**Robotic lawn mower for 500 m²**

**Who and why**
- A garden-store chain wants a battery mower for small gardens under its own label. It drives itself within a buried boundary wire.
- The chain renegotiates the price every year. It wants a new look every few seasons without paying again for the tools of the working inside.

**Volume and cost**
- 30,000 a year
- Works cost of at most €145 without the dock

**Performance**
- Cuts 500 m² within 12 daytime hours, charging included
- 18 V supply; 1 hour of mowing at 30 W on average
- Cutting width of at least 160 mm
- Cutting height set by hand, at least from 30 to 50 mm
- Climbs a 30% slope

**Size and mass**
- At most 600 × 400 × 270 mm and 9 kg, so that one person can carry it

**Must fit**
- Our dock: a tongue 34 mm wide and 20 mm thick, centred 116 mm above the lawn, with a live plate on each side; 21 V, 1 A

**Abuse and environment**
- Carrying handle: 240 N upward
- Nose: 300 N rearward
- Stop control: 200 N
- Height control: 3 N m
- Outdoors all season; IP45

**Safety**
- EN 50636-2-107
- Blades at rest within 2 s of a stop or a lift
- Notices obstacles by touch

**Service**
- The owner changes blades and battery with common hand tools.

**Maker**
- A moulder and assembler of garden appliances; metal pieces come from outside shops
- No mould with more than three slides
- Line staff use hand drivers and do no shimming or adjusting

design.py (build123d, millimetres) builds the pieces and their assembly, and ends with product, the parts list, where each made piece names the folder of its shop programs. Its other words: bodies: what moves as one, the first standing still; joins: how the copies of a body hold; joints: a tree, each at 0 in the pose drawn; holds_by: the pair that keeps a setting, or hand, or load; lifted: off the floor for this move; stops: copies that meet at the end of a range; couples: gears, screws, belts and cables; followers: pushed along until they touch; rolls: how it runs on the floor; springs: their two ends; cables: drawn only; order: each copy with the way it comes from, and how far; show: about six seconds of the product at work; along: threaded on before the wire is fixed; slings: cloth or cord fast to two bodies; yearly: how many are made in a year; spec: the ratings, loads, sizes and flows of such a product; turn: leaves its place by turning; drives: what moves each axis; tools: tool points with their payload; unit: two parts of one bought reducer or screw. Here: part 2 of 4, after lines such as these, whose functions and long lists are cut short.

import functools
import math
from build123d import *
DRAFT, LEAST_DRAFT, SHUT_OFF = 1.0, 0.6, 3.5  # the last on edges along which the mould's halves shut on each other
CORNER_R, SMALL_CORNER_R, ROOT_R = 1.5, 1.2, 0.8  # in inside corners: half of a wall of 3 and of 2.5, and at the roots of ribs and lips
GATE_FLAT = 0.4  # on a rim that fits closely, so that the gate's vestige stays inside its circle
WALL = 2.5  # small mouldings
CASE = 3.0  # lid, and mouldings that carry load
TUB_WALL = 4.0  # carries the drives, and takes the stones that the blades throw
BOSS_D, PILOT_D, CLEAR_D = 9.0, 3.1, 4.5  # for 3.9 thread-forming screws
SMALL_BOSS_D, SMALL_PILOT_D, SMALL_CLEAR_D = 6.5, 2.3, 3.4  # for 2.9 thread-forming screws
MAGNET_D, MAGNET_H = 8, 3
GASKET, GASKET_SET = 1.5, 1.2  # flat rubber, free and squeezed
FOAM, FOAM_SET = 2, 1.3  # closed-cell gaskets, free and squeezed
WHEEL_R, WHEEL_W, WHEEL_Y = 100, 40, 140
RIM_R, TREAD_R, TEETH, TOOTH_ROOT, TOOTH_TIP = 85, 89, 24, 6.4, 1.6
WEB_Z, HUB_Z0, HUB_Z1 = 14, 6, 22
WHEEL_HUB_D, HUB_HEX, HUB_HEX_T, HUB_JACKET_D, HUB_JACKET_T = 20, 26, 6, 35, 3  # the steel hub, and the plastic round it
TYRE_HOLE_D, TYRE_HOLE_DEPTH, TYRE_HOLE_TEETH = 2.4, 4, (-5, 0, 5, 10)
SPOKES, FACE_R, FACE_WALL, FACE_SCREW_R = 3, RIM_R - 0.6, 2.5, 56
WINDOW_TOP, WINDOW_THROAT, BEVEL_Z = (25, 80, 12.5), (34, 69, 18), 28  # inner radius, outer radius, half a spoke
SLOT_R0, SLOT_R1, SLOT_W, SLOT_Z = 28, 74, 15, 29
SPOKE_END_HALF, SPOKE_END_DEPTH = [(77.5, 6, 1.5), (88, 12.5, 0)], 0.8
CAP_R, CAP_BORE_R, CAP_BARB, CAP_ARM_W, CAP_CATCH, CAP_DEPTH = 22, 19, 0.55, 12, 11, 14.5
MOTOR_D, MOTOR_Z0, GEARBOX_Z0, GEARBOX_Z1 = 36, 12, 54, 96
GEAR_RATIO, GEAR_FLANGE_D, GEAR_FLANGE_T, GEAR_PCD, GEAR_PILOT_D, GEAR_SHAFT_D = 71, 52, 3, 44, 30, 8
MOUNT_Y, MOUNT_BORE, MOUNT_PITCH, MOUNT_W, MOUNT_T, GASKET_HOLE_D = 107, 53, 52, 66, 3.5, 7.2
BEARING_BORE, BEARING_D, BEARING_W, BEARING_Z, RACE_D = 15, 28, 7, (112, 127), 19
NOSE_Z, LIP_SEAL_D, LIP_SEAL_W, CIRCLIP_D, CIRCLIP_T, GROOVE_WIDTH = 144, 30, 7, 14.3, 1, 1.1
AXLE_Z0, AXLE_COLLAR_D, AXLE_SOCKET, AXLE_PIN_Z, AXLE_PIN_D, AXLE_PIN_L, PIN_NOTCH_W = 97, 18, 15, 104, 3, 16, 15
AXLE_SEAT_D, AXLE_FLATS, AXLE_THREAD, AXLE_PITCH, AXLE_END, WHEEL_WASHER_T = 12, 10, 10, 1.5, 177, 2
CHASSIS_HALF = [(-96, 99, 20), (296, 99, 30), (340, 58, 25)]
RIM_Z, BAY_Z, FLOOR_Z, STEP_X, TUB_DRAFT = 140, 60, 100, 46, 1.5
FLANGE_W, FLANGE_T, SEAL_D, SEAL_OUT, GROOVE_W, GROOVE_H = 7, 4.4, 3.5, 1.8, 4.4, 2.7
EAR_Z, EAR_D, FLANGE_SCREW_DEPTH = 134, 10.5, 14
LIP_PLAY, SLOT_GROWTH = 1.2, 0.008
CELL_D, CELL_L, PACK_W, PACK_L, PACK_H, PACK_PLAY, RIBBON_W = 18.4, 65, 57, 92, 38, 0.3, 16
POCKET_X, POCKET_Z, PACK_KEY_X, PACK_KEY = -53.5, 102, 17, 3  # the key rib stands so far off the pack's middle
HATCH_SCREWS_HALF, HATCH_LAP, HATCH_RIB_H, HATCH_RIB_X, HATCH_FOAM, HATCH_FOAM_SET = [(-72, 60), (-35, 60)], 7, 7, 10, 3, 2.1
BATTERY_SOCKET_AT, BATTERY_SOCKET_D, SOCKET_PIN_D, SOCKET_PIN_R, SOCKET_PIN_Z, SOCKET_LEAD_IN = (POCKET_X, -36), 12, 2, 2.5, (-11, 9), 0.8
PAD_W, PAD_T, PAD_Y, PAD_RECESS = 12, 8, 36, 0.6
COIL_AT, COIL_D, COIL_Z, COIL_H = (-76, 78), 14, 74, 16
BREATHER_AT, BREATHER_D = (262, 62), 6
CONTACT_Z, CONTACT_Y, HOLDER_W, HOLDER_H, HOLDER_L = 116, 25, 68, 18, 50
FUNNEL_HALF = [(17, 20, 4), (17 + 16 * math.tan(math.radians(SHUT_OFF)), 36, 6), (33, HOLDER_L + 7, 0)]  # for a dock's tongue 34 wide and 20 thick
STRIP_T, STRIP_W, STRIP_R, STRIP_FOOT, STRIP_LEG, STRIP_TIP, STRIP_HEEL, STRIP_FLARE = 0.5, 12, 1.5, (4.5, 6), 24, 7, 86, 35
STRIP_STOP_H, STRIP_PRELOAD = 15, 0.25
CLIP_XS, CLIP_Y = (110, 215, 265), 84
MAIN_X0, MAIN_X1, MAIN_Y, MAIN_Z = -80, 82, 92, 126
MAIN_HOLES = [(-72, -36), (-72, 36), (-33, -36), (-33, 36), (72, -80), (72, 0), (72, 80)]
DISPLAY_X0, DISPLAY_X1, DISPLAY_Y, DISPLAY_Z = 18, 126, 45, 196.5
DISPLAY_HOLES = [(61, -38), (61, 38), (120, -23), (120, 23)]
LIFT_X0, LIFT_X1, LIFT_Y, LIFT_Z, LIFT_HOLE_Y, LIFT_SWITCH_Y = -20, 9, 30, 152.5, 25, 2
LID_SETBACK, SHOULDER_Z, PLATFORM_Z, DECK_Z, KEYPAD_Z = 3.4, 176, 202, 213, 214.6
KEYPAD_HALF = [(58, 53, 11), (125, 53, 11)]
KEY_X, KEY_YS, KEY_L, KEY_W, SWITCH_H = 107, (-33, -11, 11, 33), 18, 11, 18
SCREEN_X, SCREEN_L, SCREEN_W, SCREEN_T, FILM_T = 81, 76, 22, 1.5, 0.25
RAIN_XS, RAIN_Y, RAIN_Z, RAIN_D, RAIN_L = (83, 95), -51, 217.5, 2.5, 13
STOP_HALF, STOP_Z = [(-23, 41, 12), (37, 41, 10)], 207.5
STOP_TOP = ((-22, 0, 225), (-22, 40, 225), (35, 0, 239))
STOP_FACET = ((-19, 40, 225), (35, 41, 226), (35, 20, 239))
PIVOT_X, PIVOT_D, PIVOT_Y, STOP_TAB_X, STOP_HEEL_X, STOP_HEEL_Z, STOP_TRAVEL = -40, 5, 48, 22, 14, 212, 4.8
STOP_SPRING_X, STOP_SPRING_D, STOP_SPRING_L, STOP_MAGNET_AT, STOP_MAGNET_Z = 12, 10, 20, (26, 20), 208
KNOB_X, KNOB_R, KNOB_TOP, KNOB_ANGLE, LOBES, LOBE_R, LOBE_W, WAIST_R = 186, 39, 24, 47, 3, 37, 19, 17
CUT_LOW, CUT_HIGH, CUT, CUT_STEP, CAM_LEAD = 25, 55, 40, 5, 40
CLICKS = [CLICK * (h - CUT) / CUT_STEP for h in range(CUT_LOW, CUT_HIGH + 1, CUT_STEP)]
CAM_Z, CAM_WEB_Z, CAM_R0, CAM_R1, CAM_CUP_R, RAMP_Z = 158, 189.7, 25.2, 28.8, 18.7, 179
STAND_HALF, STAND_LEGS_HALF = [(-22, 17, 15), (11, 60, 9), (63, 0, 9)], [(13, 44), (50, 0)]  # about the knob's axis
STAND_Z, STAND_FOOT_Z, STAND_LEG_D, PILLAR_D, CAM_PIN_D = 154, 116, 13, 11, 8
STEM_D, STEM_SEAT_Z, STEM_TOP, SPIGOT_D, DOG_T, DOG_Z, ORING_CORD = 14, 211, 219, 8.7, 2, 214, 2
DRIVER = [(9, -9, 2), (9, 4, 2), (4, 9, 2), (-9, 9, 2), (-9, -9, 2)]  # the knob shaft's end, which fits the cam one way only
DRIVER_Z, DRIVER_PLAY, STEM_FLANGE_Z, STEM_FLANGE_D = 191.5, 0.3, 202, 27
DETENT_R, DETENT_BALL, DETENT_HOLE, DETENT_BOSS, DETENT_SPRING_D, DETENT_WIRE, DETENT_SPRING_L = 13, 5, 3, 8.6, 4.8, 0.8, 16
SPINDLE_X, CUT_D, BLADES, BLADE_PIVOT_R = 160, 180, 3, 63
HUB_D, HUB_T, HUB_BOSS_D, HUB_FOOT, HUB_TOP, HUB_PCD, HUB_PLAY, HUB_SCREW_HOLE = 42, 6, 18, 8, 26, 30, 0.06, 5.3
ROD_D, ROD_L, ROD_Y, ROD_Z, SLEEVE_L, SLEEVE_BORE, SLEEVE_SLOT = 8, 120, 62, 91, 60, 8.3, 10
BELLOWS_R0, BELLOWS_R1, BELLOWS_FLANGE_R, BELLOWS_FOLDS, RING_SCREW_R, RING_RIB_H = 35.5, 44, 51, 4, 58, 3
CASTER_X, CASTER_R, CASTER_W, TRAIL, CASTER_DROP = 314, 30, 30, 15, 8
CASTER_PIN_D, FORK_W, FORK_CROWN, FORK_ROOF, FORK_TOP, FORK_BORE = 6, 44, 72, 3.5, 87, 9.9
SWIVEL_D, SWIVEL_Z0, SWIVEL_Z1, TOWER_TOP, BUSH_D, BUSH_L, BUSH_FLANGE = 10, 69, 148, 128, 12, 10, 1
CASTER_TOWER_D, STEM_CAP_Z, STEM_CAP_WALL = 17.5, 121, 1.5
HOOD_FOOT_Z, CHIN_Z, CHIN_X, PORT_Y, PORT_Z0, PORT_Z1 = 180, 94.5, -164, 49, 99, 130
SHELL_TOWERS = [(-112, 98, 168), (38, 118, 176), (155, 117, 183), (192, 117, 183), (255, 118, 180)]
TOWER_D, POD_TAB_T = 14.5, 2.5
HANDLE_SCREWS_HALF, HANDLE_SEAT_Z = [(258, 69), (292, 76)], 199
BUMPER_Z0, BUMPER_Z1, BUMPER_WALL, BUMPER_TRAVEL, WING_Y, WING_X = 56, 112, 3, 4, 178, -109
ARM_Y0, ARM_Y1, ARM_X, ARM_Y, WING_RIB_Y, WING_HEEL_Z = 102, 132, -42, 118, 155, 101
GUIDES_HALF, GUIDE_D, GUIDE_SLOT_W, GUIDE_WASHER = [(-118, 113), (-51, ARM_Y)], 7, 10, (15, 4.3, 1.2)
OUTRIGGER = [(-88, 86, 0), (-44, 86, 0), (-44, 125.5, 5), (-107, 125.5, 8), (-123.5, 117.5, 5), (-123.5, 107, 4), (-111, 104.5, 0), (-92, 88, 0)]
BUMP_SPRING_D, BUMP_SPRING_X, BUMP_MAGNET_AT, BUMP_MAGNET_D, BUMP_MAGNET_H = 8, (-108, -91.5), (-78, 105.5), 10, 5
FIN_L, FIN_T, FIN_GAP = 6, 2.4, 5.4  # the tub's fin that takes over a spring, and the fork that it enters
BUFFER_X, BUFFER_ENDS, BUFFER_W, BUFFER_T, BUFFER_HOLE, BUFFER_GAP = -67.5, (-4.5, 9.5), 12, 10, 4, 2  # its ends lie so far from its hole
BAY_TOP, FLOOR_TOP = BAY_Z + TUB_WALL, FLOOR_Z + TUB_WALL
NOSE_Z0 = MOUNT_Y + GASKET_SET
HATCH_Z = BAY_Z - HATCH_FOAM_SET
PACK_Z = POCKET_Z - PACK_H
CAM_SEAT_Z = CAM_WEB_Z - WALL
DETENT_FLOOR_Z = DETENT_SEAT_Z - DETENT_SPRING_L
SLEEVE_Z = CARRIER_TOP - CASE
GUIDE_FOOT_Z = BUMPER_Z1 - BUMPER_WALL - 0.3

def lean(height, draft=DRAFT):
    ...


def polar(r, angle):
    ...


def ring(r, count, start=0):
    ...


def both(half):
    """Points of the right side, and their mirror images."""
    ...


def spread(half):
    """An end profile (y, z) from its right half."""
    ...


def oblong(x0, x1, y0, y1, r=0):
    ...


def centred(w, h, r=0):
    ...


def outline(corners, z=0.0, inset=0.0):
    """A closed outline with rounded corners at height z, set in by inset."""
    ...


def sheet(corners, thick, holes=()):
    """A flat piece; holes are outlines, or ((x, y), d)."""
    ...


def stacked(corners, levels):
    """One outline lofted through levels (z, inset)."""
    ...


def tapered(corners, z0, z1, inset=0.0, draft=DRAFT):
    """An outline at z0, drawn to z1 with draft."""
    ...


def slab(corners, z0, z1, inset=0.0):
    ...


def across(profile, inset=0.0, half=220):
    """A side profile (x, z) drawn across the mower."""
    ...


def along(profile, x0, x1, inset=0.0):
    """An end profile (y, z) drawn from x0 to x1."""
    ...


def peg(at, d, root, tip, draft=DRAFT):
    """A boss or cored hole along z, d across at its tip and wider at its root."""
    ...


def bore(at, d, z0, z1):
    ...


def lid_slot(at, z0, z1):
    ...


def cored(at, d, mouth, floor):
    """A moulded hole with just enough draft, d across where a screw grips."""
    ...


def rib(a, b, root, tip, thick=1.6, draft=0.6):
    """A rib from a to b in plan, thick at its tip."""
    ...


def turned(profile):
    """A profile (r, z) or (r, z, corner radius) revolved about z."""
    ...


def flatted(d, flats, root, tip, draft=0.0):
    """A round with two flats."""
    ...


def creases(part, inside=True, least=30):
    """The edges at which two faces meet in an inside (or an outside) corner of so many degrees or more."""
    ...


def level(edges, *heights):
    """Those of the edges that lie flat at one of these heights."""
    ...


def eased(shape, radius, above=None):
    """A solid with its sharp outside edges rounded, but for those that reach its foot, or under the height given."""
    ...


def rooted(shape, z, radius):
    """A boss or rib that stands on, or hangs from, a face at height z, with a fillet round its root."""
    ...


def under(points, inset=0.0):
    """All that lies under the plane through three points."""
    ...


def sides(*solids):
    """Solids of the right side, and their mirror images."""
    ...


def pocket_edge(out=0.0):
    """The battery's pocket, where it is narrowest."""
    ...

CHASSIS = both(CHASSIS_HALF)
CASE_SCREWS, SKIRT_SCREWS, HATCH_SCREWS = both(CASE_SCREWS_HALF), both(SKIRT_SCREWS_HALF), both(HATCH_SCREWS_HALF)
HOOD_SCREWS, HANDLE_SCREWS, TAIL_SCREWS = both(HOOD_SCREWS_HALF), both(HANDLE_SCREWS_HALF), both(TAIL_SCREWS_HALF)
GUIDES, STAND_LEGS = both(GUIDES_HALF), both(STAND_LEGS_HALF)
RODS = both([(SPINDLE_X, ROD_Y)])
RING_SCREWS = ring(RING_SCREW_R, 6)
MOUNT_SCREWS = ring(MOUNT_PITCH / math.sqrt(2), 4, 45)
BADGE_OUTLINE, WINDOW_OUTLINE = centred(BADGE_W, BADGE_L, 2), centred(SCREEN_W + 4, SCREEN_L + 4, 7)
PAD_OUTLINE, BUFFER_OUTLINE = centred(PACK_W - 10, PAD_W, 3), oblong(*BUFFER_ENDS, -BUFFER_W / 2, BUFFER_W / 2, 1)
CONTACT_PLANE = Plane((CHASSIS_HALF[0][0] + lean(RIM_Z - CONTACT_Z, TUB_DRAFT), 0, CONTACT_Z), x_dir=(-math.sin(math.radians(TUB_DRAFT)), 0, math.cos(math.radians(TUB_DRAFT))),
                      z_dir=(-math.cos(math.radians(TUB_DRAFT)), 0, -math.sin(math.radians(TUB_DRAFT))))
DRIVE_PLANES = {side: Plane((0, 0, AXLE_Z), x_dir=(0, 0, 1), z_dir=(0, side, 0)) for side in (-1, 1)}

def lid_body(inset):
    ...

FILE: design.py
def make_lid():
    flange_top, knob = RIM_Z + CASE, (KNOB_X, 0)
    towers, socket, bearing = both(SHELL_TOWERS), CUT_HIGH + SLEEVE_Z + SLEEVE_L + 0.3, STEM_FLANGE_Z + CASE + 0.3
    with BuildPart() as lid:
        add(lid_body(0))
        # Flange with its screw ears, and the towers that carry the side shells
        add(slab(CHASSIS, RIM_Z, flange_top, -FLANGE_W))
        for z, radius in ((flange_top, CORNER_R), (RIM_Z, ROOT_R)):
            fillet(level(creases(lid), z), radius)
        add([bore(at, BOSS_D + 2, RIM_Z, flange_top) for at in CASE_SCREWS + SKIRT_SCREWS + TAIL_SCREWS])
        for x, y in CASE_SCREWS + SKIRT_SCREWS:
            root = (max(x, -91), math.copysign(min(abs(y), 94), y))
            add(rib(root, (x, y), RIM_Z + 1, RIM_Z + FLANGE_SCREW_DEPTH - 2, 2))
        for x, y, z in towers:
            root = (max(x, -86), math.copysign(min(abs(y) - 14, 94), y))
            add([rib(root, (x, y), RIM_Z, flange_top, 12, 0.1), rib(root, (x, y), RIM_Z + 1, min(z, SHOULDER_Z) - 5.5, 2)])
        fillet([e for e in creases(lid) if flange_top - 0.5 < (e @ 0.5).Z < SHOULDER_Z - 5 and e.length > 4], SMALL_CORNER_R)
        add([peg(at, BOSS_D - 0.5, RIM_Z + 1, RIM_Z + FLANGE_SCREW_DEPTH) for at in CASE_SCREWS + SKIRT_SCREWS] + [peg(at, TOWER_D, RIM_Z, at[2]) for at in towers])
        add([rooted(peg(at, BOSS_D + 5, SHOULDER_Z, HANDLE_SEAT_Z), SHOULDER_Z, CORNER_R) for at in HANDLE_SCREWS])
        add([rooted(peg(at, BOSS_D, SHOULDER_Z, HOOD_FOOT_Z), SHOULDER_Z, ROOT_R) for at in HOOD_SCREWS])
        add(lid_body(CASE), mode=Mode.SUBTRACT)
        add([peg(at, 9, RIM_Z, at[2] - CASE) for at in towers], mode=Mode.SUBTRACT)
        add([peg(at, 9, SHOULDER_Z - CASE - 1, HANDLE_SEAT_Z - CASE) for at in HANDLE_SCREWS], mode=Mode.SUBTRACT)
        # Inside: ribs under the deck, bosses of the hood and display board, knob bearing, and rod sockets with funnels, the right one slotted
        add([rib((x, -80), (x, 80), 235, bearing + 0.7) & lid_body(CASE / 2) for x in (DISPLAY_X1 + 9, KNOB_X)])
        add([rooted(peg(at, BOSS_D - 1, SHOULDER_Z - CASE, HOOD_FOOT_Z - 15), SHOULDER_Z - CASE, ROOT_R) for at in HOOD_SCREWS])
        add([peg(at, SMALL_BOSS_D, DECK_Z, DISPLAY_Z) for at in DISPLAY_HOLES])
        add([peg(knob, STEM_D + 5.5, DECK_Z - 1, bearing), *(peg(at, ROD_D + 6, 228, socket, 0.6) & lid_body(CASE / 2) for at in RODS)])
        for (x, y), stretch in zip(RODS, (0.6, 0.2)):
            hole = oblong(x - ROD_D / 2 - 0.1, x + ROD_D / 2 + 0.1, y - ROD_D / 2 - stretch, y + ROD_D / 2 + stretch, ROD_D / 2)
            add([stacked(hole, [(socket, -1.4), (socket + 3, 0), (ROD_Z + ROD_L + 0.5, 0)]), peg((x, y), ROD_D - 1.4, socket + 1, 228, LEAST_DRAFT) & lid_body(CASE + 0.3)], mode=Mode.SUBTRACT)
        add([peg(knob, STEM_D + 0.25, bearing, DECK_Z, LEAST_DRAFT), bore(knob, STEM_D + 1.6 * ORING_CORD, DECK_Z - 2.7, DECK_Z)], mode=Mode.SUBTRACT)
        # Saddles and spring seat of the stop button
        add(sides(tapered(oblong(PIVOT_X - 5.2, PIVOT_X + 5.2, PIVOT_Y - 5.5, PIVOT_Y - 2.5), PLATFORM_Z - 1, STOP_Z + 1.5)))
        add(across([(PIVOT_X - 2.75, STOP_Z - 2.5, 2.5), (PIVOT_X + 2.75, STOP_Z - 2.5, 2.5), (PIVOT_X + 2.85, STOP_Z + 3, 0), (PIVOT_X - 2.85, STOP_Z + 3, 0)], half=PIVOT_Y), mode=Mode.SUBTRACT)
        add(peg((STOP_SPRING_X, 0), STOP_SPRING_D + 3.6, PLATFORM_Z - 1, PLATFORM_Z + 3))
        add(bore((STOP_SPRING_X, 0), STOP_SPRING_D + 0.6, PLATFORM_Z, PLATFORM_Z + 3), mode=Mode.SUBTRACT)
        # Keypad: bosses of the rain pins, screen aperture with the window's seat, and the holes under the keys
        add([peg((x, RAIN_Y), RAIN_D + 5, RAIN_Z - 2, DECK_Z - 4) for x in RAIN_XS])
        add(slab(screen(), KEYPAD_Z - SCREEN_T, KEYPAD_Z, -2.2), mode=Mode.SUBTRACT)
        add(slab(screen(), DECK_Z - CASE, KEYPAD_Z, 1), mode=Mode.SUBTRACT)
        add([slab(key_outline(y), DECK_Z - CASE, KEYPAD_Z, 0.5) for y in KEY_YS], mode=Mode.SUBTRACT)
        add([bore((x, RAIN_Y), RAIN_D + 0.2, DECK_Z - 4, RAIN_Z) for x in RAIN_XS], mode=Mode.SUBTRACT)
        # Ticks of the cutting height
        with BuildSketch(Plane.XY.offset(DECK_Z)):
            with Locations(knob), PolarLocations(KNOB_R + 4, len(CLICKS), KNOB_ANGLE + 360 / LOBES + CLICKS[0], CLICKS[-1] - CLICKS[0], endpoint=True):
                Rectangle(5, 1.5)
        extrude(amount=-0.4, mode=Mode.SUBTRACT)
        # Screw holes
        add([lid_slot(at, RIM_Z, flange_top) for at in TAIL_SCREWS], mode=Mode.SUBTRACT)
        add([cored(at, PILOT_D, RIM_Z, RIM_Z + FLANGE_SCREW_DEPTH - 2.5) for at in CASE_SCREWS + SKIRT_SCREWS], mode=Mode.SUBTRACT)
        add([bore(at, CLEAR_D, at[2] - CASE, at[2]) for at in towers + [(*at, HANDLE_SEAT_Z) for at in HANDLE_SCREWS]], mode=Mode.SUBTRACT)
        add([cored(at, PILOT_D, HOOD_FOOT_Z, HOOD_FOOT_Z - 12.5) for at in HOOD_SCREWS], mode=Mode.SUBTRACT)
        add([cored(at, SMALL_PILOT_D, DISPLAY_Z, DECK_Z - 2) for at in DISPLAY_HOLES], mode=Mode.SUBTRACT)
    return lid.part


def screen():
    return oblong(SCREEN_X - SCREEN_W / 2, SCREEN_X + SCREEN_W / 2, -SCREEN_L / 2, SCREEN_L / 2, 5)


def overlay_outline():
    (x0, y, r), (x1, _, _) = KEYPAD_HALF
    x0, x1, y, r, a, b = x0 + 3, x1 - 3, y - 3, r - 3, RAIN_XS[0] - 10, RAIN_XS[1] + 10
    return [(x0, -y, r), (a - 2, -y, 1), (a + 2, RAIN_Y + 7, 4), (b - 2, RAIN_Y + 7, 4), (b + 2, -y, 1), (x1, -y, r), (x1, y, r), (x0, y, r)]


def key_outline(y):
    return oblong(KEY_X - KEY_W / 2, KEY_X + KEY_W / 2, y - KEY_L / 2, y + KEY_L / 2, 4.5)


def make_overlay():
    """One unbroken, tinted film, glued on all over. It lies 0.1 over the keys' switches."""
    return sheet(overlay_outline(), FILM_T)


def make_window():
    return sheet(WINDOW_OUTLINE, SCREEN_T)


RAIN_PROFILE = [(0, -RAIN_L), (RAIN_D / 2 - 0.3, -RAIN_L), (RAIN_D / 2, 0.5 - RAIN_L), (RAIN_D / 2, 0), (2.2, 0), (2.2, 2.2, 1.5), (0, 2.2)]


def make_rain_pin():
    with BuildPart() as pin:
        add(turned(RAIN_PROFILE))
    return pin.part


@functools.cache
def stop_body(inset):
    with BuildPart() as body:
        add(tapered(both(STOP_HALF), STOP_Z - inset, 245, inset, 2))
        for facet in (under(STOP_TOP, inset), *sides(under(STOP_FACET, inset))):
            add(facet, mode=Mode.INTERSECT)
        fillet([e for f in body.faces() if f.normal_at().Z > 0.5 for e in f.edges() if any(e in w.edges() for w in body.faces() if 0 < w.normal_at().Z < 0.1)], 2.4 - inset * (2.4 - SMALL_CORNER_R) / WALL)
    return body.part


def stop_heel(rise=0.0):
    """The rim is cut back toward the rear, so that dirt under it cannot stop the button."""
    return across([(-10, 190, 0), (-10, STOP_Z - 0.5, 0), (STOP_HEEL_X, STOP_HEEL_Z, 0), (60, STOP_HEEL_Z, 0), (60, 190, 0)], -rise)


def make_stop_button():
    seat, (front, half, corner) = PLATFORM_Z + STOP_SPRING_L, STOP_HALF[0]
    with BuildPart() as button:
        add(stop_body(0))
        add(stop_heel(), mode=Mode.SUBTRACT)
        # A tongue with the trunnions, ahead of the whole face, and the tabs that limit its rise
        add(slab(oblong(PIVOT_X, front + corner / 2, -half - 0.5, half + 0.5), STOP_Z - CASE / 2, STOP_Z + CASE / 2))
        fillet(level(creases(button), STOP_Z + CASE / 2), SMALL_CORNER_R)
        with Locations((PIVOT_X, 0, STOP_Z)):
            Cylinder(PIVOT_D / 2 - 0.3, 2 * PIVOT_Y + 4, rotation=(90, 0, 0))
        add(slab(oblong(STOP_TAB_X - 4, STOP_TAB_X + 4, -PIVOT_Y - 2, PIVOT_Y + 2, 1), STOP_HEEL_Z, STOP_HEEL_Z + WALL))
        add(stop_body(WALL), mode=Mode.SUBTRACT)
        # Spring seat, and the magnet posts, which land on the lid
        add([rib((STOP_SPRING_X - dx, -dy), (STOP_SPRING_X + dx, dy), 245, seat) & stop_body(WALL / 2) for dx, dy in ((6.5, 0), (0, 6.5))])
        add([rib((STOP_SPRING_X - dx, -dy), (STOP_SPRING_X + dx, dy), seat + 1, seat - 4, 1.4) for dx, dy in ((3.6, 0), (0, 3.6))])
        for at in both([STOP_MAGNET_AT]):
            add(peg(at, MAGNET_D + 3, 245, STOP_MAGNET_Z, 0.6) & stop_body(WALL / 2))
            add([bore(at, MAGNET_D + 0.1, STOP_Z, STOP_MAGNET_Z + MAGNET_H), peg(at, 6, STOP_MAGNET_Z, 245, 0.6) & stop_body(WALL + 0.3)], mode=Mode.SUBTRACT)
    return button.part


@functools.cache
def knob_body(inset):
    star = []
    for k in range(LOBES):
        place = Rot(Z=360 * k / LOBES)
        for x, y, r in ((LOBE_R, -LOBE_W / 2 + 0.5, 8), (LOBE_R, LOBE_W / 2 - 0.5, 8), (*polar(WAIST_R - 3, 180 / LOBES), 18)):
            star.append((*tuple((place * Pos(x, y)).position)[:2], r))
    with BuildPart() as body:
        add(stacked(star, [(1, inset), (KNOB_TOP - 4.5 - inset * 0.4, 0.7 + inset), (KNOB_TOP - 1 - inset, 3.4 + inset * 0.6)]))
        add(turned([(0, 0.5 - inset), (KNOB_R - inset, 0.5 - inset), (KNOB_R - 0.1 - inset, 3.4 - inset, 1.0 - inset * 0.3), (10, 5.6 - inset), (0, 5.6 - inset)]))
        fillet(creases(body), SMALL_CORNER_R - 0.1 + inset)
        if inset:
            fillet(level(creases(body, inside=False), KNOB_TOP - 1 - inset), SMALL_CORNER_R)
    return body.part


def make_knob():
    top = KNOB_TOP - 1
    with BuildPart() as knob:
        add(knob_body(0))
        with BuildSketch(Plane.XY.offset(top)):
            Circle(7)
            with PolarLocations(21, LOBES):
                SlotOverall(19, 7)
            with Locations(Rot(Z=360 / LOBES) * Pos(X=LOBE_R - 5)):  # the pointer to the deck's ticks
                Rectangle(9, 2)
        extrude(amount=-0.7, taper=35, mode=Mode.SUBTRACT)
        add(knob_body(2.2), mode=Mode.SUBTRACT)
        # Thrust sleeve, spigot, and three dogs that drive the shaft
        add(peg((0, 0), STEM_D + 4, top - 1.5, 0, 0.6))
        add(peg((0, 0), STEM_D + 0.4, 0, top - 2.4, 0.6), mode=Mode.SUBTRACT)
        add(peg((0, 0), SPIGOT_D, top - 1.5, STEM_SEAT_Z - DECK_Z, LEAST_DRAFT))
        add([Rot(Z=360 * k / LOBES) * rib((3, 0), (STEM_D / 2 + 1, 0), top - 1.5, DOG_Z - DECK_Z + 0.3, DOG_T) for k in range(LOBES)])
        add(cored((0, 0), PILOT_D, STEM_SEAT_Z - DECK_Z, top - 3), mode=Mode.SUBTRACT)
    return knob.part


# ---------------------------------------------------------------- wheels


def tooth(angle, way):
    """A tooth from the tread's middle to one side."""
    plan = [(TREAD_R - 2, -TOOTH_ROOT / 2 - 0.4, 0), (WHEEL_R + 0.2, -TOOTH_TIP / 2 - 0.2, 0.7), (WHEEL_R + 0.2, TOOTH_TIP / 2 + 0.2, 0.7), (TREAD_R - 2, TOOTH_ROOT / 2 + 0.4, 0)]
    return Rot(Z=angle) * tapered(plan, WHEEL_W / 2, WHEEL_W / 2 * (1 + way), 0.1, 0.6)


def rim_outside():
    """The rim's outer face, on which the tyre is moulded: a keying bead in its middle, and draft both ways."""
    middle = WHEEL_W / 2
    return [(RIM_R - 0.3, 0), (RIM_R, middle - 2), (RIM_R + 1, middle - 1), (RIM_R + 1, middle + 1), (RIM_R, middle + 2), (RIM_R - 0.3, WHEEL_W - CASE)]


def make_tyre():
    pitch, middle = 360 / TEETH, WHEEL_W / 2
    with BuildPart() as tyre:
        add(turned([*rim_outside(), (RIM_R - 0.3, WHEEL_W), (TREAD_R - 0.3, WHEEL_W), (TREAD_R, middle + 1.5), (TREAD_R + 2.5, middle + 1), (TREAD_R + 2.5, middle - 1), (TREAD_R, middle - 1.5), (TREAD_R - 0.3, 0)]))
        add([tooth(pitch * (k + row / 2), way) for k in range(TEETH) for row, way in ((0, -1), (1, 1))])
        add([bore(polar(TREAD_R, pitch * (k + 0.5)), TYRE_HOLE_D, WHEEL_W - TYRE_HOLE_DEPTH, WHEEL_W) for k in TYRE_HOLE_TEETH], mode=Mode.SUBTRACT)
    return tyre.part


def hub_hexagon(z0, z1):
    return slab([(*at, 1.5) for at in ring(HUB_HEX / math.sqrt(3), 6)], z0, z1)


def hub_bore(z0, z1):
    return flatted(AXLE_SEAT_D + HUB_PLAY, AXLE_FLATS + HUB_PLAY, z0, z1)


HUB_HEX_Z = ((HUB_Z0 + HUB_Z1 - HUB_HEX_T) / 2, (HUB_Z0 + HUB_Z1 + HUB_HEX_T) / 2)


def make_wheel_hub():
    """The nut clamps it to the axle's shoulder, and its hexagon drives the plastic"""
    with BuildPart() as hub:
        add([bore((0, 0), WHEEL_HUB_D, HUB_Z0, HUB_Z1), hub_hexagon(*HUB_HEX_Z)])
        add(hub_bore(HUB_Z0, HUB_Z1), mode=Mode.SUBTRACT)
    return hub.part


@functools.cache
def wheel_body():
    """The wheel, with its hub's room filled."""
    web, inside, jacket = WEB_Z - CASE, RIM_R - CASE, HUB_JACKET_D / 2
    z0, z1 = HUB_HEX_Z[0] - HUB_JACKET_T, HUB_HEX_Z[1] + HUB_JACKET_T
    with BuildPart() as wheel:
        add(turned([(0, z0), (jacket - 0.1, z0, 1), (jacket, web), (inside - 0.3, web, 1), (inside, 0), *rim_outside(), (inside, WHEEL_W - CASE), (inside - 0.4, WEB_Z, 1), (jacket, WEB_Z), (jacket - 0.2, z1, 2), (0, z1)]))
        # Ribs behind the web
        add([Rot(Z=15 + 30 * k) * rib((23, 0), (inside + 1, 0), web + 1, 2, 1.8) for k in range(12)])
        add([Rot(Z=15 + 60 * k) * rib((jacket - 0.5, 0), (23, 0), web + 1, z0 + 1.2, 1.8) for k in range(6)])
        add(turned([(21.5, 2), (23.5, 2), (23.7, web + 1), (21.3, web + 1)]))
        add([bore(at, SMALL_CLEAR_D, web, WEB_Z) for at in ring(FACE_SCREW_R, SPOKES)], mode=Mode.SUBTRACT)
    return wheel.part


def make_wheel():
    with BuildPart() as wheel:
        add(wheel_body())
        add([bore((0, 0), WHEEL_HUB_D, HUB_Z0, HUB_Z1), hub_hexagon(*HUB_HEX_Z)], mode=Mode.SUBTRACT)
    return wheel.part


def window_outline(sizes, z, grow):
    inner, outer, spoke = sizes[0] - grow, sizes[1] + grow, sizes[2] - grow
    with BuildSketch(Plane.XY.offset(z)) as window:
        Circle(outer)
        Circle(inner, mode=Mode.SUBTRACT)
        for way in (-1, 1):
            with Locations(Rot(Z=way * 180 / SPOKES) * Pos(0, way * (100 - spoke))):
                Rectangle(400, 200, mode=Mode.SUBTRACT)
        fillet([v for v in window.vertices() if math.hypot(v.X, v.Y) > outer - 0.1 and abs(v.Y) > 1], 7 + grow)
        fillet([v for v in window.vertices() if math.hypot(v.X, v.Y) < inner + 0.1], 5 + grow)
    return window.sketch.face().outer_wire()


@functools.cache
def face_body(inset):
    with BuildPart() as body:
        add(turned([(0, WEB_Z - inset), (RIM_R + 5, WEB_Z - inset), (RIM_R + 5, WHEEL_W - inset), (CAP_R + 0.3 + inset, WHEEL_W - inset), (CAP_R + 0.3 + inset, WHEEL_W - 2 - inset), (0, WHEEL_W - 2 - inset)]))
        levels = [window_outline(WINDOW_THROAT, WEB_Z - 4, inset - 0.5), window_outline(WINDOW_THROAT, BEVEL_Z - inset * 0.4, inset), window_outline(WINDOW_TOP, WHEEL_W - inset * 0.8, inset * 0.6)]
        window = Solid.make_loft(levels, ruled=True)
        slot = tapered(oblong(SLOT_R0, SLOT_R1, -SLOT_W / 2, SLOT_W / 2, SLOT_W / 2 - 0.5), WHEEL_W, SLOT_Z - inset, -inset * 0.8, 4)
        add([Rot(Z=360 * (k + 0.5) / SPOKES) * window for k in range(SPOKES)], mode=Mode.SUBTRACT)
        add([Rot(Z=360 * k / SPOKES) * slot for k in range(SPOKES)], mode=Mode.SUBTRACT)
    return body.part


def make_wheel_face():
    with BuildPart() as face:
        add(face_body(0))
        add(face_body(FACE_WALL), mode=Mode.SUBTRACT)
        add(bore((0, 0), 2 * FACE_R, 0, WHEEL_W) & slab(oblong(-RIM_R, FACE_R - GATE_FLAT, -RIM_R, RIM_R), 0, WHEEL_W), mode=Mode.INTERSECT)
        add([Rot(Z=360 * k / SPOKES) * tapered(both(SPOKE_END_HALF), WHEEL_W - SPOKE_END_DEPTH, WHEEL_W, 0, -30) for k in range(SPOKES)], mode=Mode.SUBTRACT)
        add(peg((0, 0), 2 * CAP_BORE_R + 3.6, WHEEL_W - 3, WHEEL_W - CAP_CATCH))  # the collar under which the cap catches
        add(peg((0, 0), 2 * CAP_BORE_R, WHEEL_W, WHEEL_W - CAP_CATCH, LEAST_DRAFT), mode=Mode.SUBTRACT)
        for at in ring(FACE_SCREW_R, SPOKES):
            add(peg(at, SMALL_BOSS_D, SLOT_Z - 1, WEB_Z))
            add(cored(at, SMALL_PILOT_D, WEB_Z, SLOT_Z - 2), mode=Mode.SUBTRACT)
    return face.part


def make_hub_cap():
    barb, skirt, foot = CAP_BORE_R + CAP_BARB, CAP_BORE_R - 0.15, -CAP_DEPTH
    with BuildPart() as cap:
        add(turned([(0, -0.6), (15.5, -0.6), (16.5, 0.4), (CAP_R, 0.4, 1), (CAP_R, -2), (skirt, -2), (skirt - 0.2, foot), (skirt - 1.3, foot), (skirt - 1.5, -2.3), (0, -2.3)]))
        # Two snap arms, cut free from the skirt, with a ramp each way, and a notch to prise the cap off by
        barbs = turned([(skirt - 0.8, 0.3 - CAP_CATCH), (barb, -0.5 - CAP_CATCH), (barb, -0.9 - CAP_CATCH), (skirt - 0.8, foot + 0.1)])
        add(barbs & slab(oblong(-25, 25, -CAP_ARM_W / 2 - 1, CAP_ARM_W / 2 + 1), foot, 0))
        add(sides(tapered(oblong(-25, 25, CAP_ARM_W / 2, CAP_ARM_W / 2 + 2.5), foot - 1, -2.3, 0, 2)), mode=Mode.SUBTRACT)
        add(slab(oblong(-2.5, 2.5, -CAP_R - 1, 1.6 - CAP_R), -2, 1), mode=Mode.SUBTRACT)
        add(slab(oblong(-CAP_R, CAP_R, CAP_R - GATE_FLAT, CAP_R + 1), -2, 1), mode=Mode.SUBTRACT)
    return cap.part


# ---------------------------------------------------------------- tub


@functools.cache
def tub_body(inset):
    profile = [(-120, 150, 0), (-120, BAY_Z, 0), (STEP_X, BAY_Z, 8), (STEP_X + 10, FLOOR_Z, 8), (360, FLOOR_Z, 0), (360, 150, 0)]
    with BuildPart() as body:
        add(tapered(CHASSIS, RIM_Z + inset, 50, inset - lean(inset, TUB_DRAFT), TUB_DRAFT) & across(profile, inset))
        fillet([e for e in body.edges() if e.geom_type != GeomType.LINE or abs(e.position_at(0).Y - e.position_at(1).Y) < 50 or abs(e.center().X - STEP_X) > 30
                if max(v.Z for v in e.vertices()) < FLOOR_Z + inset + 0.1], 4 - inset * 0.8)
        thinner = inset * CASE / TUB_WALL
        add(eased(tapered(pocket_edge(), POCKET_Z + thinner, 50, -thinner, -DRAFT), CORNER_R + thinner), mode=Mode.SUBTRACT)
        if inset == TUB_WALL:
            fillet(level(creases(body, inside=False), BAY_TOP), CORNER_R)
    return body.part


def drive_bore(side):
    return DRIVE_PLANES[side] * peg((0, 0), MOUNT_BORE, MOUNT_Y + 1, MOUNT_Y - 15)


def contact_bores():
    return [Plane.YZ * bore((y, CONTACT_Z), SMALL_CLEAR_D, CONTACT_PLANE.origin.X - 1, CONTACT_PLANE.origin.X + TUB_WALL + 1) for y in (-CONTACT_Y, CONTACT_Y)]


def mount_outline():
    return oblong(-MOUNT_W / 2, MOUNT_W / 2, -MOUNT_W / 2, MOUNT_W / 2, 7)


# The feet of the board posts are cored from below, up to these heights
POST_CORE_D, POST_CORES = 3, [*((at, FLOOR_TOP) for at in MAIN_HOLES if at[0] > STEP_X), *((at, LIFT_Z - 25) for at in both([(CASTER_X, LIFT_HOLE_Y)]))]

def make_tub():
    spindle, caster, wall_y = (SPINDLE_X, 0), (CASTER_X, 0), CHASSIS_HALF[0][1]
    ring_screws = [(SPINDLE_X + x, y) for x, y in RING_SCREWS]
    lift_posts, coils, stand = both([(CASTER_X, LIFT_HOLE_Y)]), both([COIL_AT]), [(KNOB_X + x, y) for x, y in STAND_LEGS]
    front, rear = GUIDES_HALF
    fin, anvil, shoulder = BUMP_SPRING_X[1] + 0.12, BUFFER_X + BUFFER_ENDS[1] + BUFFER_GAP + 1.1, BUMPER_Z1 + 0.2
    with BuildPart() as tub:
        add(tub_body(0))
        # Sealing flange with the ears and bosses of the lid's screws
        add(stacked(CHASSIS, [(RIM_Z - FLANGE_T - 1.2, 1), (RIM_Z - FLANGE_T, 0.1 - FLANGE_W), (RIM_Z, -FLANGE_W)]))
        fillet([e for e in creases(tub) if (e @ 0.5).Z > FLOOR_TOP], CORNER_R)
        add([peg(at, EAR_D, RIM_Z, EAR_Z) for at in CASE_SCREWS + SKIRT_SCREWS] + [peg(at, BOSS_D - 0.5, RIM_Z, RIM_Z - FLANGE_SCREW_DEPTH - 2) for at in TAIL_SCREWS])
        # Outriggers, whose posts guide the bumper; cross ribs are their shoulders, and the rear ones meet the buffers
        add(sides(slab(OUTRIGGER, RIM_Z - CASE, RIM_Z)))
        add([peg(at, BOSS_D + 0.5, RIM_Z - 1, shoulder) for at in GUIDES] + [bore(at, GUIDE_D, GUIDE_FOOT_Z, BUMPER_Z1 + 1) for at in GUIDES])
        add(sides(*(rib((x, y - 6.8), (x, y + 6.8), RIM_Z - 1, shoulder, 2) for x, y in ((front[0] + 2.5, front[1]), (anvil, rear[1])))))
        spine = BUMPER_Z1 + BUFFER_T + 1
        add(sides(rib(rear, (front[0] + 2.5, ARM_Y), RIM_Z - 1, spine, 2), rib((-87, 88), front, RIM_Z - 1, BUMPER_Z1 + 3, 2), rib((rear[0], wall_y - 8), rear, RIM_Z - 1, BUMPER_Z1 + 3, 2)))
        # A fin with a ramp enters each spring's cage
        ramp = across([(fin + 1.5, GUIDE_FOOT_Z + 0.5, 0), (fin + FIN_L + 1, GUIDE_FOOT_Z + 0.5, 0), (fin + FIN_L + 1, RIM_Z, 0), (fin - 1, RIM_Z, 0), (fin - 1, BUMPER_Z1 + 2, 0)])
        add(sides(rib((fin, ARM_Y), (fin + FIN_L, ARM_Y), RIM_Z - 1, GUIDE_FOOT_Z + 0.5, FIN_T) & ramp))
        # Seats of the wheel drives: a sealing ring, and four bosses tied to it
        for plane in DRIVE_PLANES.values():
            ties = [rib(polar(MOUNT_BORE / 2 + 1, a), at, wall_y - 4, MOUNT_Y, CASE) for a, at in zip(range(45, 360, 90), MOUNT_SCREWS)]
            add([plane * s for s in (peg((0, 0), MOUNT_BORE + 7.5, wall_y - 4, MOUNT_Y), *(peg(at, BOSS_D, wall_y - 4, MOUNT_Y) for at in MOUNT_SCREWS), *ties)])
        add([tub_body(TUB_WALL), tapered(CHASSIS, RIM_Z - CASE - 0.3, RIM_Z, LID_SETBACK - LIP_PLAY, -8)], mode=Mode.SUBTRACT)  # with a rebate for the lid's lip
        add(slab(CHASSIS, RIM_Z - GROOVE_H, RIM_Z, -SEAL_OUT - GROOVE_W / 2) - slab(CHASSIS, RIM_Z - GROOVE_H, RIM_Z, GROOVE_W / 2 - SEAL_OUT), mode=Mode.SUBTRACT)
        # The key in the battery's pocket, and the floor's ribs
        add(rib((POCKET_X + PACK_KEY_X, -PACK_L / 2 - 2), (POCKET_X + PACK_KEY_X, PACK_KEY - PACK_L / 2 - 0.5), POCKET_Z + 1, PACK_Z - 1, PACK_KEY - 0.6))
        add([rib((x, 3.5 - wall_y), (x, wall_y - 3.5), BAY_TOP - 1, BAY_TOP + 9, 2) for x in (-10, 22)])
        add([rib((x, 2.5 - wall_y), (x, wall_y - 2.5), FLOOR_TOP - 1, FLOOR_TOP + 4, 2) for x in (96, 236, 280)])
        add([rib(*ends, FLOOR_TOP - 1, TOWER_TOP - 8, 2) for ends in (((CASTER_X - 28, 0), (CHASSIS_HALF[-1][0] - 3, 0)), lift_posts)])
        # Height unit: collar, rod bosses, and the bosses of the bellows ring and the cam's stand
        add([peg(spindle, 2 * BELLOWS_R0 + 6, FLOOR_TOP - 1, FLOOR_TOP + 3), *(peg(at, SMALL_BOSS_D, FLOOR_TOP - 1, FLOOR_Z + 12) for at in ring_screws)])
        add([peg(at, ROD_D + 5.5, FLOOR_Z + 1, z) for at in RODS for z in (ROD_Z - CASE, CUT_LOW + SLEEVE_Z - 0.3)] + [peg(at, BOSS_D - 0.5, FLOOR_TOP - 1, STAND_FOOT_Z) for at in stand])
        # Caster tower, board posts, coil posts, hatch bosses and cable clips
        add([peg(caster, CASTER_TOWER_D, FLOOR_Z + 1, z) for z in (FORK_TOP + BUSH_FLANGE, TOWER_TOP)])
        add([peg(at, SMALL_BOSS_D, FLOOR_TOP - 1, LIFT_Z, 0.5) for at in lift_posts] + [peg(at, SMALL_BOSS_D, FLOOR_TOP, MAIN_Z) for at in MAIN_HOLES])
        add([peg(at, SMALL_BOSS_D + 1, BAY_TOP - 1, COIL_Z) for at in coils] + [peg(at, BOSS_D - 0.5, BAY_TOP - 1, BAY_Z + 15) for at in HATCH_SCREWS])
        add([peg((x, CLIP_Y + side * 3.2), 3, FLOOR_TOP - 1, FLOOR_TOP + 13) for x in CLIP_XS for side in (-1, 1)])
        # Bores
        add([drive_bore(side) for side in DRIVE_PLANES] + contact_bores(), mode=Mode.SUBTRACT)
        add([plane * cored(at, PILOT_D, MOUNT_Y, MOUNT_Y - 9.3) for plane in DRIVE_PLANES.values() for at in MOUNT_SCREWS], mode=Mode.SUBTRACT)
        add([peg(spindle, 2 * BELLOWS_R0, FLOOR_TOP + 4, FLOOR_Z - 1), bore(BATTERY_SOCKET_AT, BATTERY_SOCKET_D + 0.1, POCKET_Z, POCKET_Z + CASE), bore(BREATHER_AT, BREATHER_D + 0.1, FLOOR_Z, FLOOR_TOP)], mode=Mode.SUBTRACT)
        add([bore(at, ROD_D - 0.08, ROD_Z, FLOOR_Z + 10) for at in RODS], mode=Mode.SUBTRACT)
        add([bore(caster, BUSH_D - 0.08, z, z + BUSH_L) for z in (FORK_TOP + BUSH_FLANGE, TOWER_TOP - BUSH_L)] + [peg(caster, SWIVEL_D + 0.6, TOWER_TOP, FORK_TOP, 0.6)], mode=Mode.SUBTRACT)
        add([lid_slot(at, EAR_Z, RIM_Z) for at in CASE_SCREWS + SKIRT_SCREWS] + [bore(at, 4.1, GUIDE_FOOT_Z, BUMPER_Z1) for at in GUIDES], mode=Mode.SUBTRACT)
        add([cored(at, PILOT_D, RIM_Z, RIM_Z - FLANGE_SCREW_DEPTH) for at in TAIL_SCREWS + GUIDES], mode=Mode.SUBTRACT)
        add([cored(at, PILOT_D, z, z + depth) for screws, z, depth in ((GUIDES, BUMPER_Z1, 10), (HATCH_SCREWS, BAY_Z, 12), (stand, STAND_FOOT_Z, -12)) for at in screws], mode=Mode.SUBTRACT)
        small = ((ring_screws, FLOOR_Z, FLOOR_Z + 10), (MAIN_HOLES, MAIN_Z, FLOOR_TOP + 3), (lift_posts, LIFT_Z, LIFT_Z - 22), (coils, COIL_Z, BAY_TOP))
        add([cored(at, SMALL_PILOT_D, mouth, floor) for screws, mouth, floor in small for at in screws], mode=Mode.SUBTRACT)
        add([peg(at, POST_CORE_D, FLOOR_Z, z, LEAST_DRAFT) for at, z in POST_CORES], mode=Mode.SUBTRACT)
    return tub.part


def make_lid_seal():
    """A round cord, drawn free: the lid squeezes it by a quarter."""
    with BuildPart() as seal:
        path = outline(CHASSIS, 0, -SEAL_OUT)
        with BuildSketch(Plane(path.position_at(0), z_dir=path.tangent_at(0))):
            Circle(SEAL_D / 2)
        sweep(path=path)
    return seal.part


def make_hatch():
    """Its rim and ribs carry the gasket's squeeze from screw to screw."""
    (x0, _, _), (x1, _, _), *_ = pocket_edge(HATCH_LAP)
    y, face = HATCH_SCREWS_HALF[0][1] + HATCH_LAP + 0.5, HATCH_Z - CASE
    with BuildPart() as hatch:
        add(tapered(oblong(x0, x1, -y, y, 10), HATCH_Z, face - HATCH_RIB_H))
        add(tapered(oblong(x0, x1, -y, y, 10), face, face - HATCH_RIB_H, WALL, -DRAFT), mode=Mode.SUBTRACT)
        add([rib((POCKET_X + x, 1 - y), (POCKET_X + x, y - 1), face + 1, face - HATCH_RIB_H, 2) for x in (-HATCH_RIB_X, HATCH_RIB_X)])
        fillet(creases(hatch), SMALL_CORNER_R)
        add(tapered(pocket_edge(), HATCH_Z, HATCH_Z + 4, -0.2, 5) - tapered(pocket_edge(), HATCH_Z, HATCH_Z + 4, 2, -2))
        fillet(level(creases(hatch), HATCH_Z), ROOT_R)
        add([peg(at, BOSS_D - 1, HATCH_Z, BAY_Z) for at in HATCH_SCREWS])
        add(sides(Pos(POCKET_X, PAD_Y) * slab(PAD_OUTLINE, HATCH_Z - PAD_RECESS, HATCH_Z, -0.5)), mode=Mode.SUBTRACT)
        add([bore(at, CLEAR_D, face, BAY_Z) for at in HATCH_SCREWS], mode=Mode.SUBTRACT)
    return hatch.part


def make_hatch_gasket():
    return sheet(pocket_edge(HATCH_LAP), HATCH_FOAM, [pocket_edge(1)])


def make_battery_pad():
    return sheet(PAD_OUTLINE, PAD_T)


@functools.cache
def holder_body(inset):
    return tapered(centred(HOLDER_H, HOLDER_W, 4), inset * CASE / WALL, HOLDER_L + inset, inset, -DRAFT)


def holder_mouth(grow=0.0):
    """Top and bottom are cut to a funnel, which centres the dock's tongue before it meets the strips, and so limits their bending."""
    return along(spread(FUNNEL_HALF), -30, 30, -grow)


def make_contact_holder():
    with BuildPart() as holder:
        add(holder_body(0))
        add([holder_body(WALL), holder_mouth()], mode=Mode.SUBTRACT)
        # Stops on which the strips are preloaded, and feet that limit the gasket's squeeze
        stop = CONTACT_Y - STRIP_FOOT[1] - (STRIP_R + STRIP_T) * math.tan(math.radians(STRIP_HEEL / 2)) - lean(STRIP_STOP_H, 90 - STRIP_HEEL) + STRIP_PRELOAD - 1
        add(sides(rib((-4, stop), (4, stop), CASE - 1, CASE + STRIP_STOP_H, 2)))
        add([peg(at, HOLDER_FOOT_D, 1, -FOAM_SET) for at in HOLDER_FEET])
        add([bore((0, y), SMALL_CLEAR_D, 0, CASE) for y in (-CONTACT_Y, CONTACT_Y)], mode=Mode.SUBTRACT)
    return holder.part


# The gasket grips the two terminal screws, and so seals them
HOLDER_FEET, HOLDER_FOOT_D = both([(-6, CONTACT_Y), (6, CONTACT_Y)]), 3.6
CONTACT_GASKET_OUTLINE = centred(HOLDER_H + 2, HOLDER_W, 4)
CONTACT_GASKET_HOLES = [*(((0, y), 3) for y in (-CONTACT_Y, CONTACT_Y)), *((at, HOLDER_FOOT_D + 0.4) for at in HOLDER_FEET)]


def make_contact_gasket():
    return sheet(CONTACT_GASKET_OUTLINE, FOAM, CONTACT_GASKET_HOLES)


def make_contact():
    back, front = STRIP_FOOT
    with BuildPart() as contact:
        with BuildSketch(Plane.YZ):
            with BuildLine():
                foot = Line((-back, STRIP_T), (front, STRIP_T))
                heel = JernArc(foot @ 1, foot % 1, STRIP_R, STRIP_HEEL)
                leg = Line(heel @ 1, heel @ 1 + (heel % 1) * STRIP_LEG)
                knee = JernArc(leg @ 1, leg % 1, STRIP_R, STRIP_FLARE)
                Line(knee @ 1, knee @ 1 + (knee % 1) * STRIP_TIP)
                offset(amount=STRIP_T, side=Side.RIGHT, kind=Kind.INTERSECTION)
            make_face()
        extrude(amount=STRIP_W / 2, both=True)
        add(bore((0, 0), SMALL_CLEAR_D, 0, STRIP_T), mode=Mode.SUBTRACT)
    return contact.part


# ---------------------------------------------------------------- wheel drives


# Bored seats (diameter, mouth, floor) for two 6902 bearings and a 15 x 30 x 7 lip seal
SEAT_GRIP = 0.08
SEATS = [(BEARING_D - SEAT_GRIP, BEARING_Z[0], BEARING_Z[0] + BEARING_W), (BEARING_D - SEAT_GRIP, BEARING_Z[1] + BEARING_W, BEARING_Z[1]), (LIP_SEAL_D - SEAT_GRIP, NOSE_Z - 0.5, NOSE_Z - 0.5 - LIP_SEAL_W)]


def make_axle_housing():
    (first, second), flange, spigot = BEARING_Z, NOSE_Z0 + MOUNT_T, MOUNT_BORE / 2 - 0.2
    seat, seal, seal_z = SEATS[0][0] / 2, SEATS[2][0] / 2, SEATS[2][2]
    with BuildPart() as housing:
        add(tapered(mount_outline(), NOSE_Z0, flange))
        add([peg((0, 0), LIP_SEAL_D + 4.4, flange, NOSE_Z, LEAST_DRAFT), peg((0, 0), GEAR_PILOT_D + 5.5, NOSE_Z0, GEARBOX_Z1)])
        add(turned([(spigot - 2.2, GEARBOX_Z1), (spigot - 0.8, GEARBOX_Z1), (spigot - 0.2, GEARBOX_Z1 + 0.8), (spigot, NOSE_Z0), (spigot - 2.5, NOSE_Z0)]))
        add([rib(polar(GEAR_PILOT_D / 2 + 1, a), polar(spigot - 1.5, a), NOSE_Z0, GEARBOX_Z1, SMALL_BOSS_D - 0.5) for a in (45, 135, 225, 315)] + [peg(at, 7, NOSE_Z0, MOUNT_Y) for at in MOUNT_SCREWS])
        for k in range(4):
            gusset = rib((BEARING_D / 2 + 1, 0), (MOUNT_W / 2 - 2, 0), flange - 1, NOSE_Z - 8, 2) & turned([(0, NOSE_Z0), (MOUNT_W / 2 - 2, NOSE_Z0), (MOUNT_W / 2 - 2.3, flange + 2), (BEARING_D / 2 + 2, NOSE_Z - 9), (0, NOSE_Z - 9)])
            add(Rot(Z=90 * k) * gusset)
        add(turned([(0, GEARBOX_Z1), (GEAR_PILOT_D / 2 + 0.1, GEARBOX_Z1), (GEAR_PILOT_D / 2 - 0.1, first - 1), (seat, first), (seat, first + BEARING_W), (seat - 1.5, first + BEARING_W), (seat - 1.4, second),
                    (seat, second), (seat, second + BEARING_W), (seat + 0.5, seal_z), (seal, seal_z), (seal, NOSE_Z - 0.5), (seal + 0.4, NOSE_Z), (0, NOSE_Z)]), mode=Mode.SUBTRACT)
        # Notches through which the cross pin is pressed in and the collar is backed
        add(tapered(centred(MOUNT_W, PIN_NOTCH_W), AXLE_PIN_Z + AXLE_PIN_D / 2 + 1, GEARBOX_Z1, 0, -DRAFT), mode=Mode.SUBTRACT)
        add([bore(at, CLEAR_D, MOUNT_Y, flange) for at in MOUNT_SCREWS] + [cored(at, SMALL_PILOT_D, GEARBOX_Z1, GEARBOX_Z1 + 12) for at in ring(GEAR_PCD / 2, 4, 45)], mode=Mode.SUBTRACT)
    return housing.part


def make_drive_gasket():
    return sheet(mount_outline(), GASKET, [((0, 0), MOUNT_BORE), *((at, GASKET_HOLE_D) for at in MOUNT_SCREWS)])


# From the collar to the thread's end: bearing seats k6, seal land, the hub's shoulder and seat, M10. The seat ends inside the hub, so that the nut clamps
AXLE_SHOULDER_Z, AXLE_NECK_Z, CIRCLIP_Z = WHEEL_Y + HUB_Z0, WHEEL_Y + HUB_Z1 - 1, BEARING_Z[1] + BEARING_W + 0.15
AXLE_GROOVES = ((CIRCLIP_D, BEARING_Z[0]), (CIRCLIP_D, CIRCLIP_Z), (AXLE_SEAT_D - 0.5, AXLE_SHOULDER_Z))  # (diameter, z): a relief, a circlip groove to DIN 471, a relief
SEAT_R, LAND_R, HUB_SEAT_R = BEARING_BORE / 2 + 0.005, BEARING_BORE / 2 - 0.01, AXLE_SEAT_D / 2 - 0.01
AXLE_PROFILE = [(AXLE_COLLAR_D / 2, AXLE_Z0), (AXLE_COLLAR_D / 2, BEARING_Z[0]), (SEAT_R, BEARING_Z[0]), (SEAT_R, CIRCLIP_Z), (LAND_R, CIRCLIP_Z + GROOVE_WIDTH),
                (LAND_R, AXLE_SHOULDER_Z - 0.8), (LAND_R - 0.25, AXLE_SHOULDER_Z), (HUB_SEAT_R, AXLE_SHOULDER_Z), (HUB_SEAT_R, AXLE_NECK_Z - 0.2), (HUB_SEAT_R - 0.2, AXLE_NECK_Z),
                (AXLE_THREAD / 2, AXLE_NECK_Z), (AXLE_THREAD / 2, AXLE_END - 1), (AXLE_THREAD / 2 - 1, AXLE_END)]


def make_axle():
    with BuildPart() as axle:
        add(turned([(0, AXLE_Z0), *AXLE_PROFILE, (0, AXLE_END)]))
        add([turned(oblong(d / 2, AXLE_COLLAR_D, z, z + GROOVE_WIDTH)) for d, z in AXLE_GROOVES], mode=Mode.SUBTRACT)
        add(turned([(0, AXLE_Z0), (GEAR_SHAFT_D / 2 + 0.4, AXLE_Z0), (GEAR_SHAFT_D / 2, AXLE_Z0 + 0.4), (GEAR_SHAFT_D / 2, AXLE_Z0 + AXLE_SOCKET), (0, AXLE_Z0 + AXLE_SOCKET + 2.4)]), mode=Mode.SUBTRACT)
        with Locations([(side * (AXLE_FLATS / 2 + 2), 0, AXLE_SHOULDER_Z) for side in (-1, 1)]):
            Box(4, 20, HUB_Z1 - HUB_Z0, align=(Align.CENTER, Align.CENTER, Align.MIN), mode=Mode.SUBTRACT)
        with Locations((0, 0, AXLE_PIN_Z)):
            Cylinder(AXLE_PIN_D / 2, AXLE_COLLAR_D + 2, rotation=(0, 90, 0), mode=Mode.SUBTRACT)
    return axle.part


# ---------------------------------------------------------------- height unit and cutting unit


def ramp_height(angle):
    return RAMP_Z + (180 - angle) * CAM_LEAD / 360


def cam_room(inset):
    """The hollow under the cam's web."""
    return eased(peg((0, 0), 2 * (CAM_CUP_R + inset), CAM_Z - 5, CAM_SEAT_Z + inset), SMALL_CORNER_R + inset)


def make_height_cam():
    base, cup, mouth = CAM_Z + WALL, CAM_CUP_R + WALL, STEM_FLANGE_Z - 1
    end = CLICKS[-1] + math.degrees(math.asin((DETENT_BOSS / 2 + 0.1) / DETENT_R))
    with BuildPart() as cam:
        # The base and the ramp: a wall cut to a helix, with a gap between its ends
        add(turned([(0, CAM_Z), (CAM_R1, CAM_Z), (CAM_R1 - 0.45, base + 40), (CAM_R0 + 0.45, base + 40), (CAM_R0, base, SMALL_CORNER_R), (0, base)]))
        cutter = [Rot(Z=a) * Plane.XZ.location * outline(oblong(CAM_R0 - 2, CAM_R1 + 2, ramp_height(a), 205)) for a in range(15, 346, 15)]
        add(Solid.make_loft(cutter), mode=Mode.SUBTRACT)
        add(tapered([(10, 0, 0), (*polar(40, -22), 0), (*polar(40, 22), 0)], base, 206, 0, -3), mode=Mode.SUBTRACT)
        # The cup, and the socket for the knob's shaft
        add(turned([(0, CAM_Z), (cup + 2, CAM_Z), (cup + 2, base), (cup + 0.5, base, SMALL_CORNER_R), (cup, CAM_WEB_Z, SMALL_CORNER_R + WALL), (0, CAM_WEB_Z)]))
        add(tapered(DRIVER, CAM_WEB_Z, mouth, -DRIVER_PLAY - WALL))
        add([cam_room(0), stacked(DRIVER, [(CAM_WEB_Z, 0.1 - DRIVER_PLAY), (mouth - 1.5, -DRIVER_PLAY), (mouth, -DRIVER_PLAY - 1)])], mode=Mode.SUBTRACT)
        fillet(level(creases(cam), CAM_WEB_Z), SMALL_CORNER_R)
        add([bore((0, 0), CAM_PIN_D + 0.25, CAM_SEAT_Z, CAM_WEB_Z), *(bore(polar(DETENT_R, a), DETENT_HOLE, CAM_SEAT_Z, CAM_SEAT_Z + 1) for a in CLICKS)], mode=Mode.SUBTRACT)
        # End stops under the web, which meet the stand's detent boss, and the rib that backs them
        add([Rot(Z=side * end) * rib((PILLAR_D / 2 + 2, side * 1.05), (CAM_CUP_R + 1, side * 1.05), CAM_SEAT_Z + 1, CAM_SEAT_Z - 4, 2) for side in (-1, 1)])
        add(rib(*both([polar(DETENT_R, end + 4)]), CAM_SEAT_Z + 1, CAM_SEAT_Z - 3.8, 2.4))
    return cam.part


def make_cam_stand():
    """Carries the cam on the tub, so that the lid lifts straight off."""
    top, detent = STAND_Z + CASE, (DETENT_R, 0)
    with BuildPart() as stand:
        add(slab(both(STAND_HALF), STAND_Z, top))
        # Three legs, tied by ribs, which sit over the tub's bosses
        add([rooted(peg(at, STAND_LEG_D, STAND_Z, STAND_FOOT_Z - 1.5), STAND_Z, SMALL_CORNER_R) for at in STAND_LEGS])
        add(sides(*(rooted(rib(STAND_LEGS_HALF[0], end, STAND_Z, STAND_Z - 8, 2), STAND_Z, ROOT_R) for end in ((6, -1), STAND_LEGS_HALF[1]))))
        add([peg(at, STAND_LEG_D - 4.5, top, STAND_FOOT_Z + CASE) for at in STAND_LEGS] + [bore(at, BOSS_D - 0.2, STAND_FOOT_Z - 1.5, STAND_FOOT_Z) for at in STAND_LEGS], mode=Mode.SUBTRACT)
        add([bore(at, CLEAR_D, STAND_FOOT_Z, STAND_FOOT_Z + CASE) for at in STAND_LEGS], mode=Mode.SUBTRACT)
        # A ring and a pin on which the cam turns, the pillar that bears it, and the detent's boss
        add([peg((0, 0), 2 * CAM_CUP_R + 0.4, top, CAM_Z + 5) - peg((0, 0), 2 * (CAM_CUP_R - WALL), CAM_Z + 5, top), peg((0, 0), PILLAR_D, top, CAM_SEAT_Z, LEAST_DRAFT)])
        fillet(level(creases(stand), top), SMALL_CORNER_R)
        add([bore((0, 0), CAM_PIN_D, CAM_SEAT_Z, CAM_WEB_Z + 0.2), rooted(peg(detent, DETENT_BOSS, top, CAM_SEAT_Z - 0.4, LEAST_DRAFT), top, ROOT_R)])
        add([rib(*ends, top, CAM_SEAT_Z - 5, thick) for ends, thick in ((((0, 0), detent), 3), (both([(DETENT_R, 10.5)]), 2))])
        add([cored((0, 0), PILOT_D, CAM_WEB_Z + 0.2, CAM_WEB_Z - 13), peg((0, 0), PILLAR_D - 5, STAND_Z, CAM_WEB_Z - 15.5)], mode=Mode.SUBTRACT)
        add([peg(detent, DETENT_SPRING_D + 0.15, CAM_SEAT_Z, DETENT_FLOOR_Z, LEAST_DRAFT), peg(detent, DETENT_BALL - 0.5, STAND_Z, DETENT_FLOOR_Z - WALL)], mode=Mode.SUBTRACT)
    return stand.part


def shaft_room(inset):
    """The hollow in the knob's shaft, through which its screw goes in."""
    return [tapered(DRIVER, STEM_FLANGE_Z + inset, DRIVER_Z - 1, WALL - inset, -DRAFT), peg((0, 0), 9 + 2 * inset, STEM_FLANGE_Z - 1, STEM_SEAT_Z - CASE + inset, 2)]


def make_knob_shaft():
    """Stays in the lid with the knob, and plugs into the cam."""
    flange = STEM_FLANGE_Z + CASE
    with BuildPart() as shaft:
        add(turned([(0, STEM_FLANGE_Z), (STEM_FLANGE_D / 2, STEM_FLANGE_Z), (STEM_FLANGE_D / 2 - 0.1, flange), (STEM_D / 2 + lean(DECK_Z - flange, LEAST_DRAFT), flange),
                    (STEM_D / 2 - lean(STEM_TOP - 1 - DECK_Z, LEAST_DRAFT), STEM_TOP - 1), (STEM_D / 2 - 0.6, STEM_TOP), (0, STEM_TOP)]))
        add(stacked(DRIVER, [(DRIVER_Z, 1.1), (DRIVER_Z + 2, 0.1), (STEM_FLANGE_Z, 0)]))
        add([*shaft_room(0), peg((0, 0), SPIGOT_D + 0.2, STEM_TOP, STEM_SEAT_Z, LEAST_DRAFT), bore((0, 0), CLEAR_D, STEM_FLANGE_Z, STEM_SEAT_Z)], mode=Mode.SUBTRACT)
        add([Rot(Z=KNOB_ANGLE + 360 * k / LOBES) * rib((3, 0), (STEM_D, 0), STEM_TOP + 1, DOG_Z, DOG_T + 0.25) for k in range(LOBES)], mode=Mode.SUBTRACT)
    return shaft.part
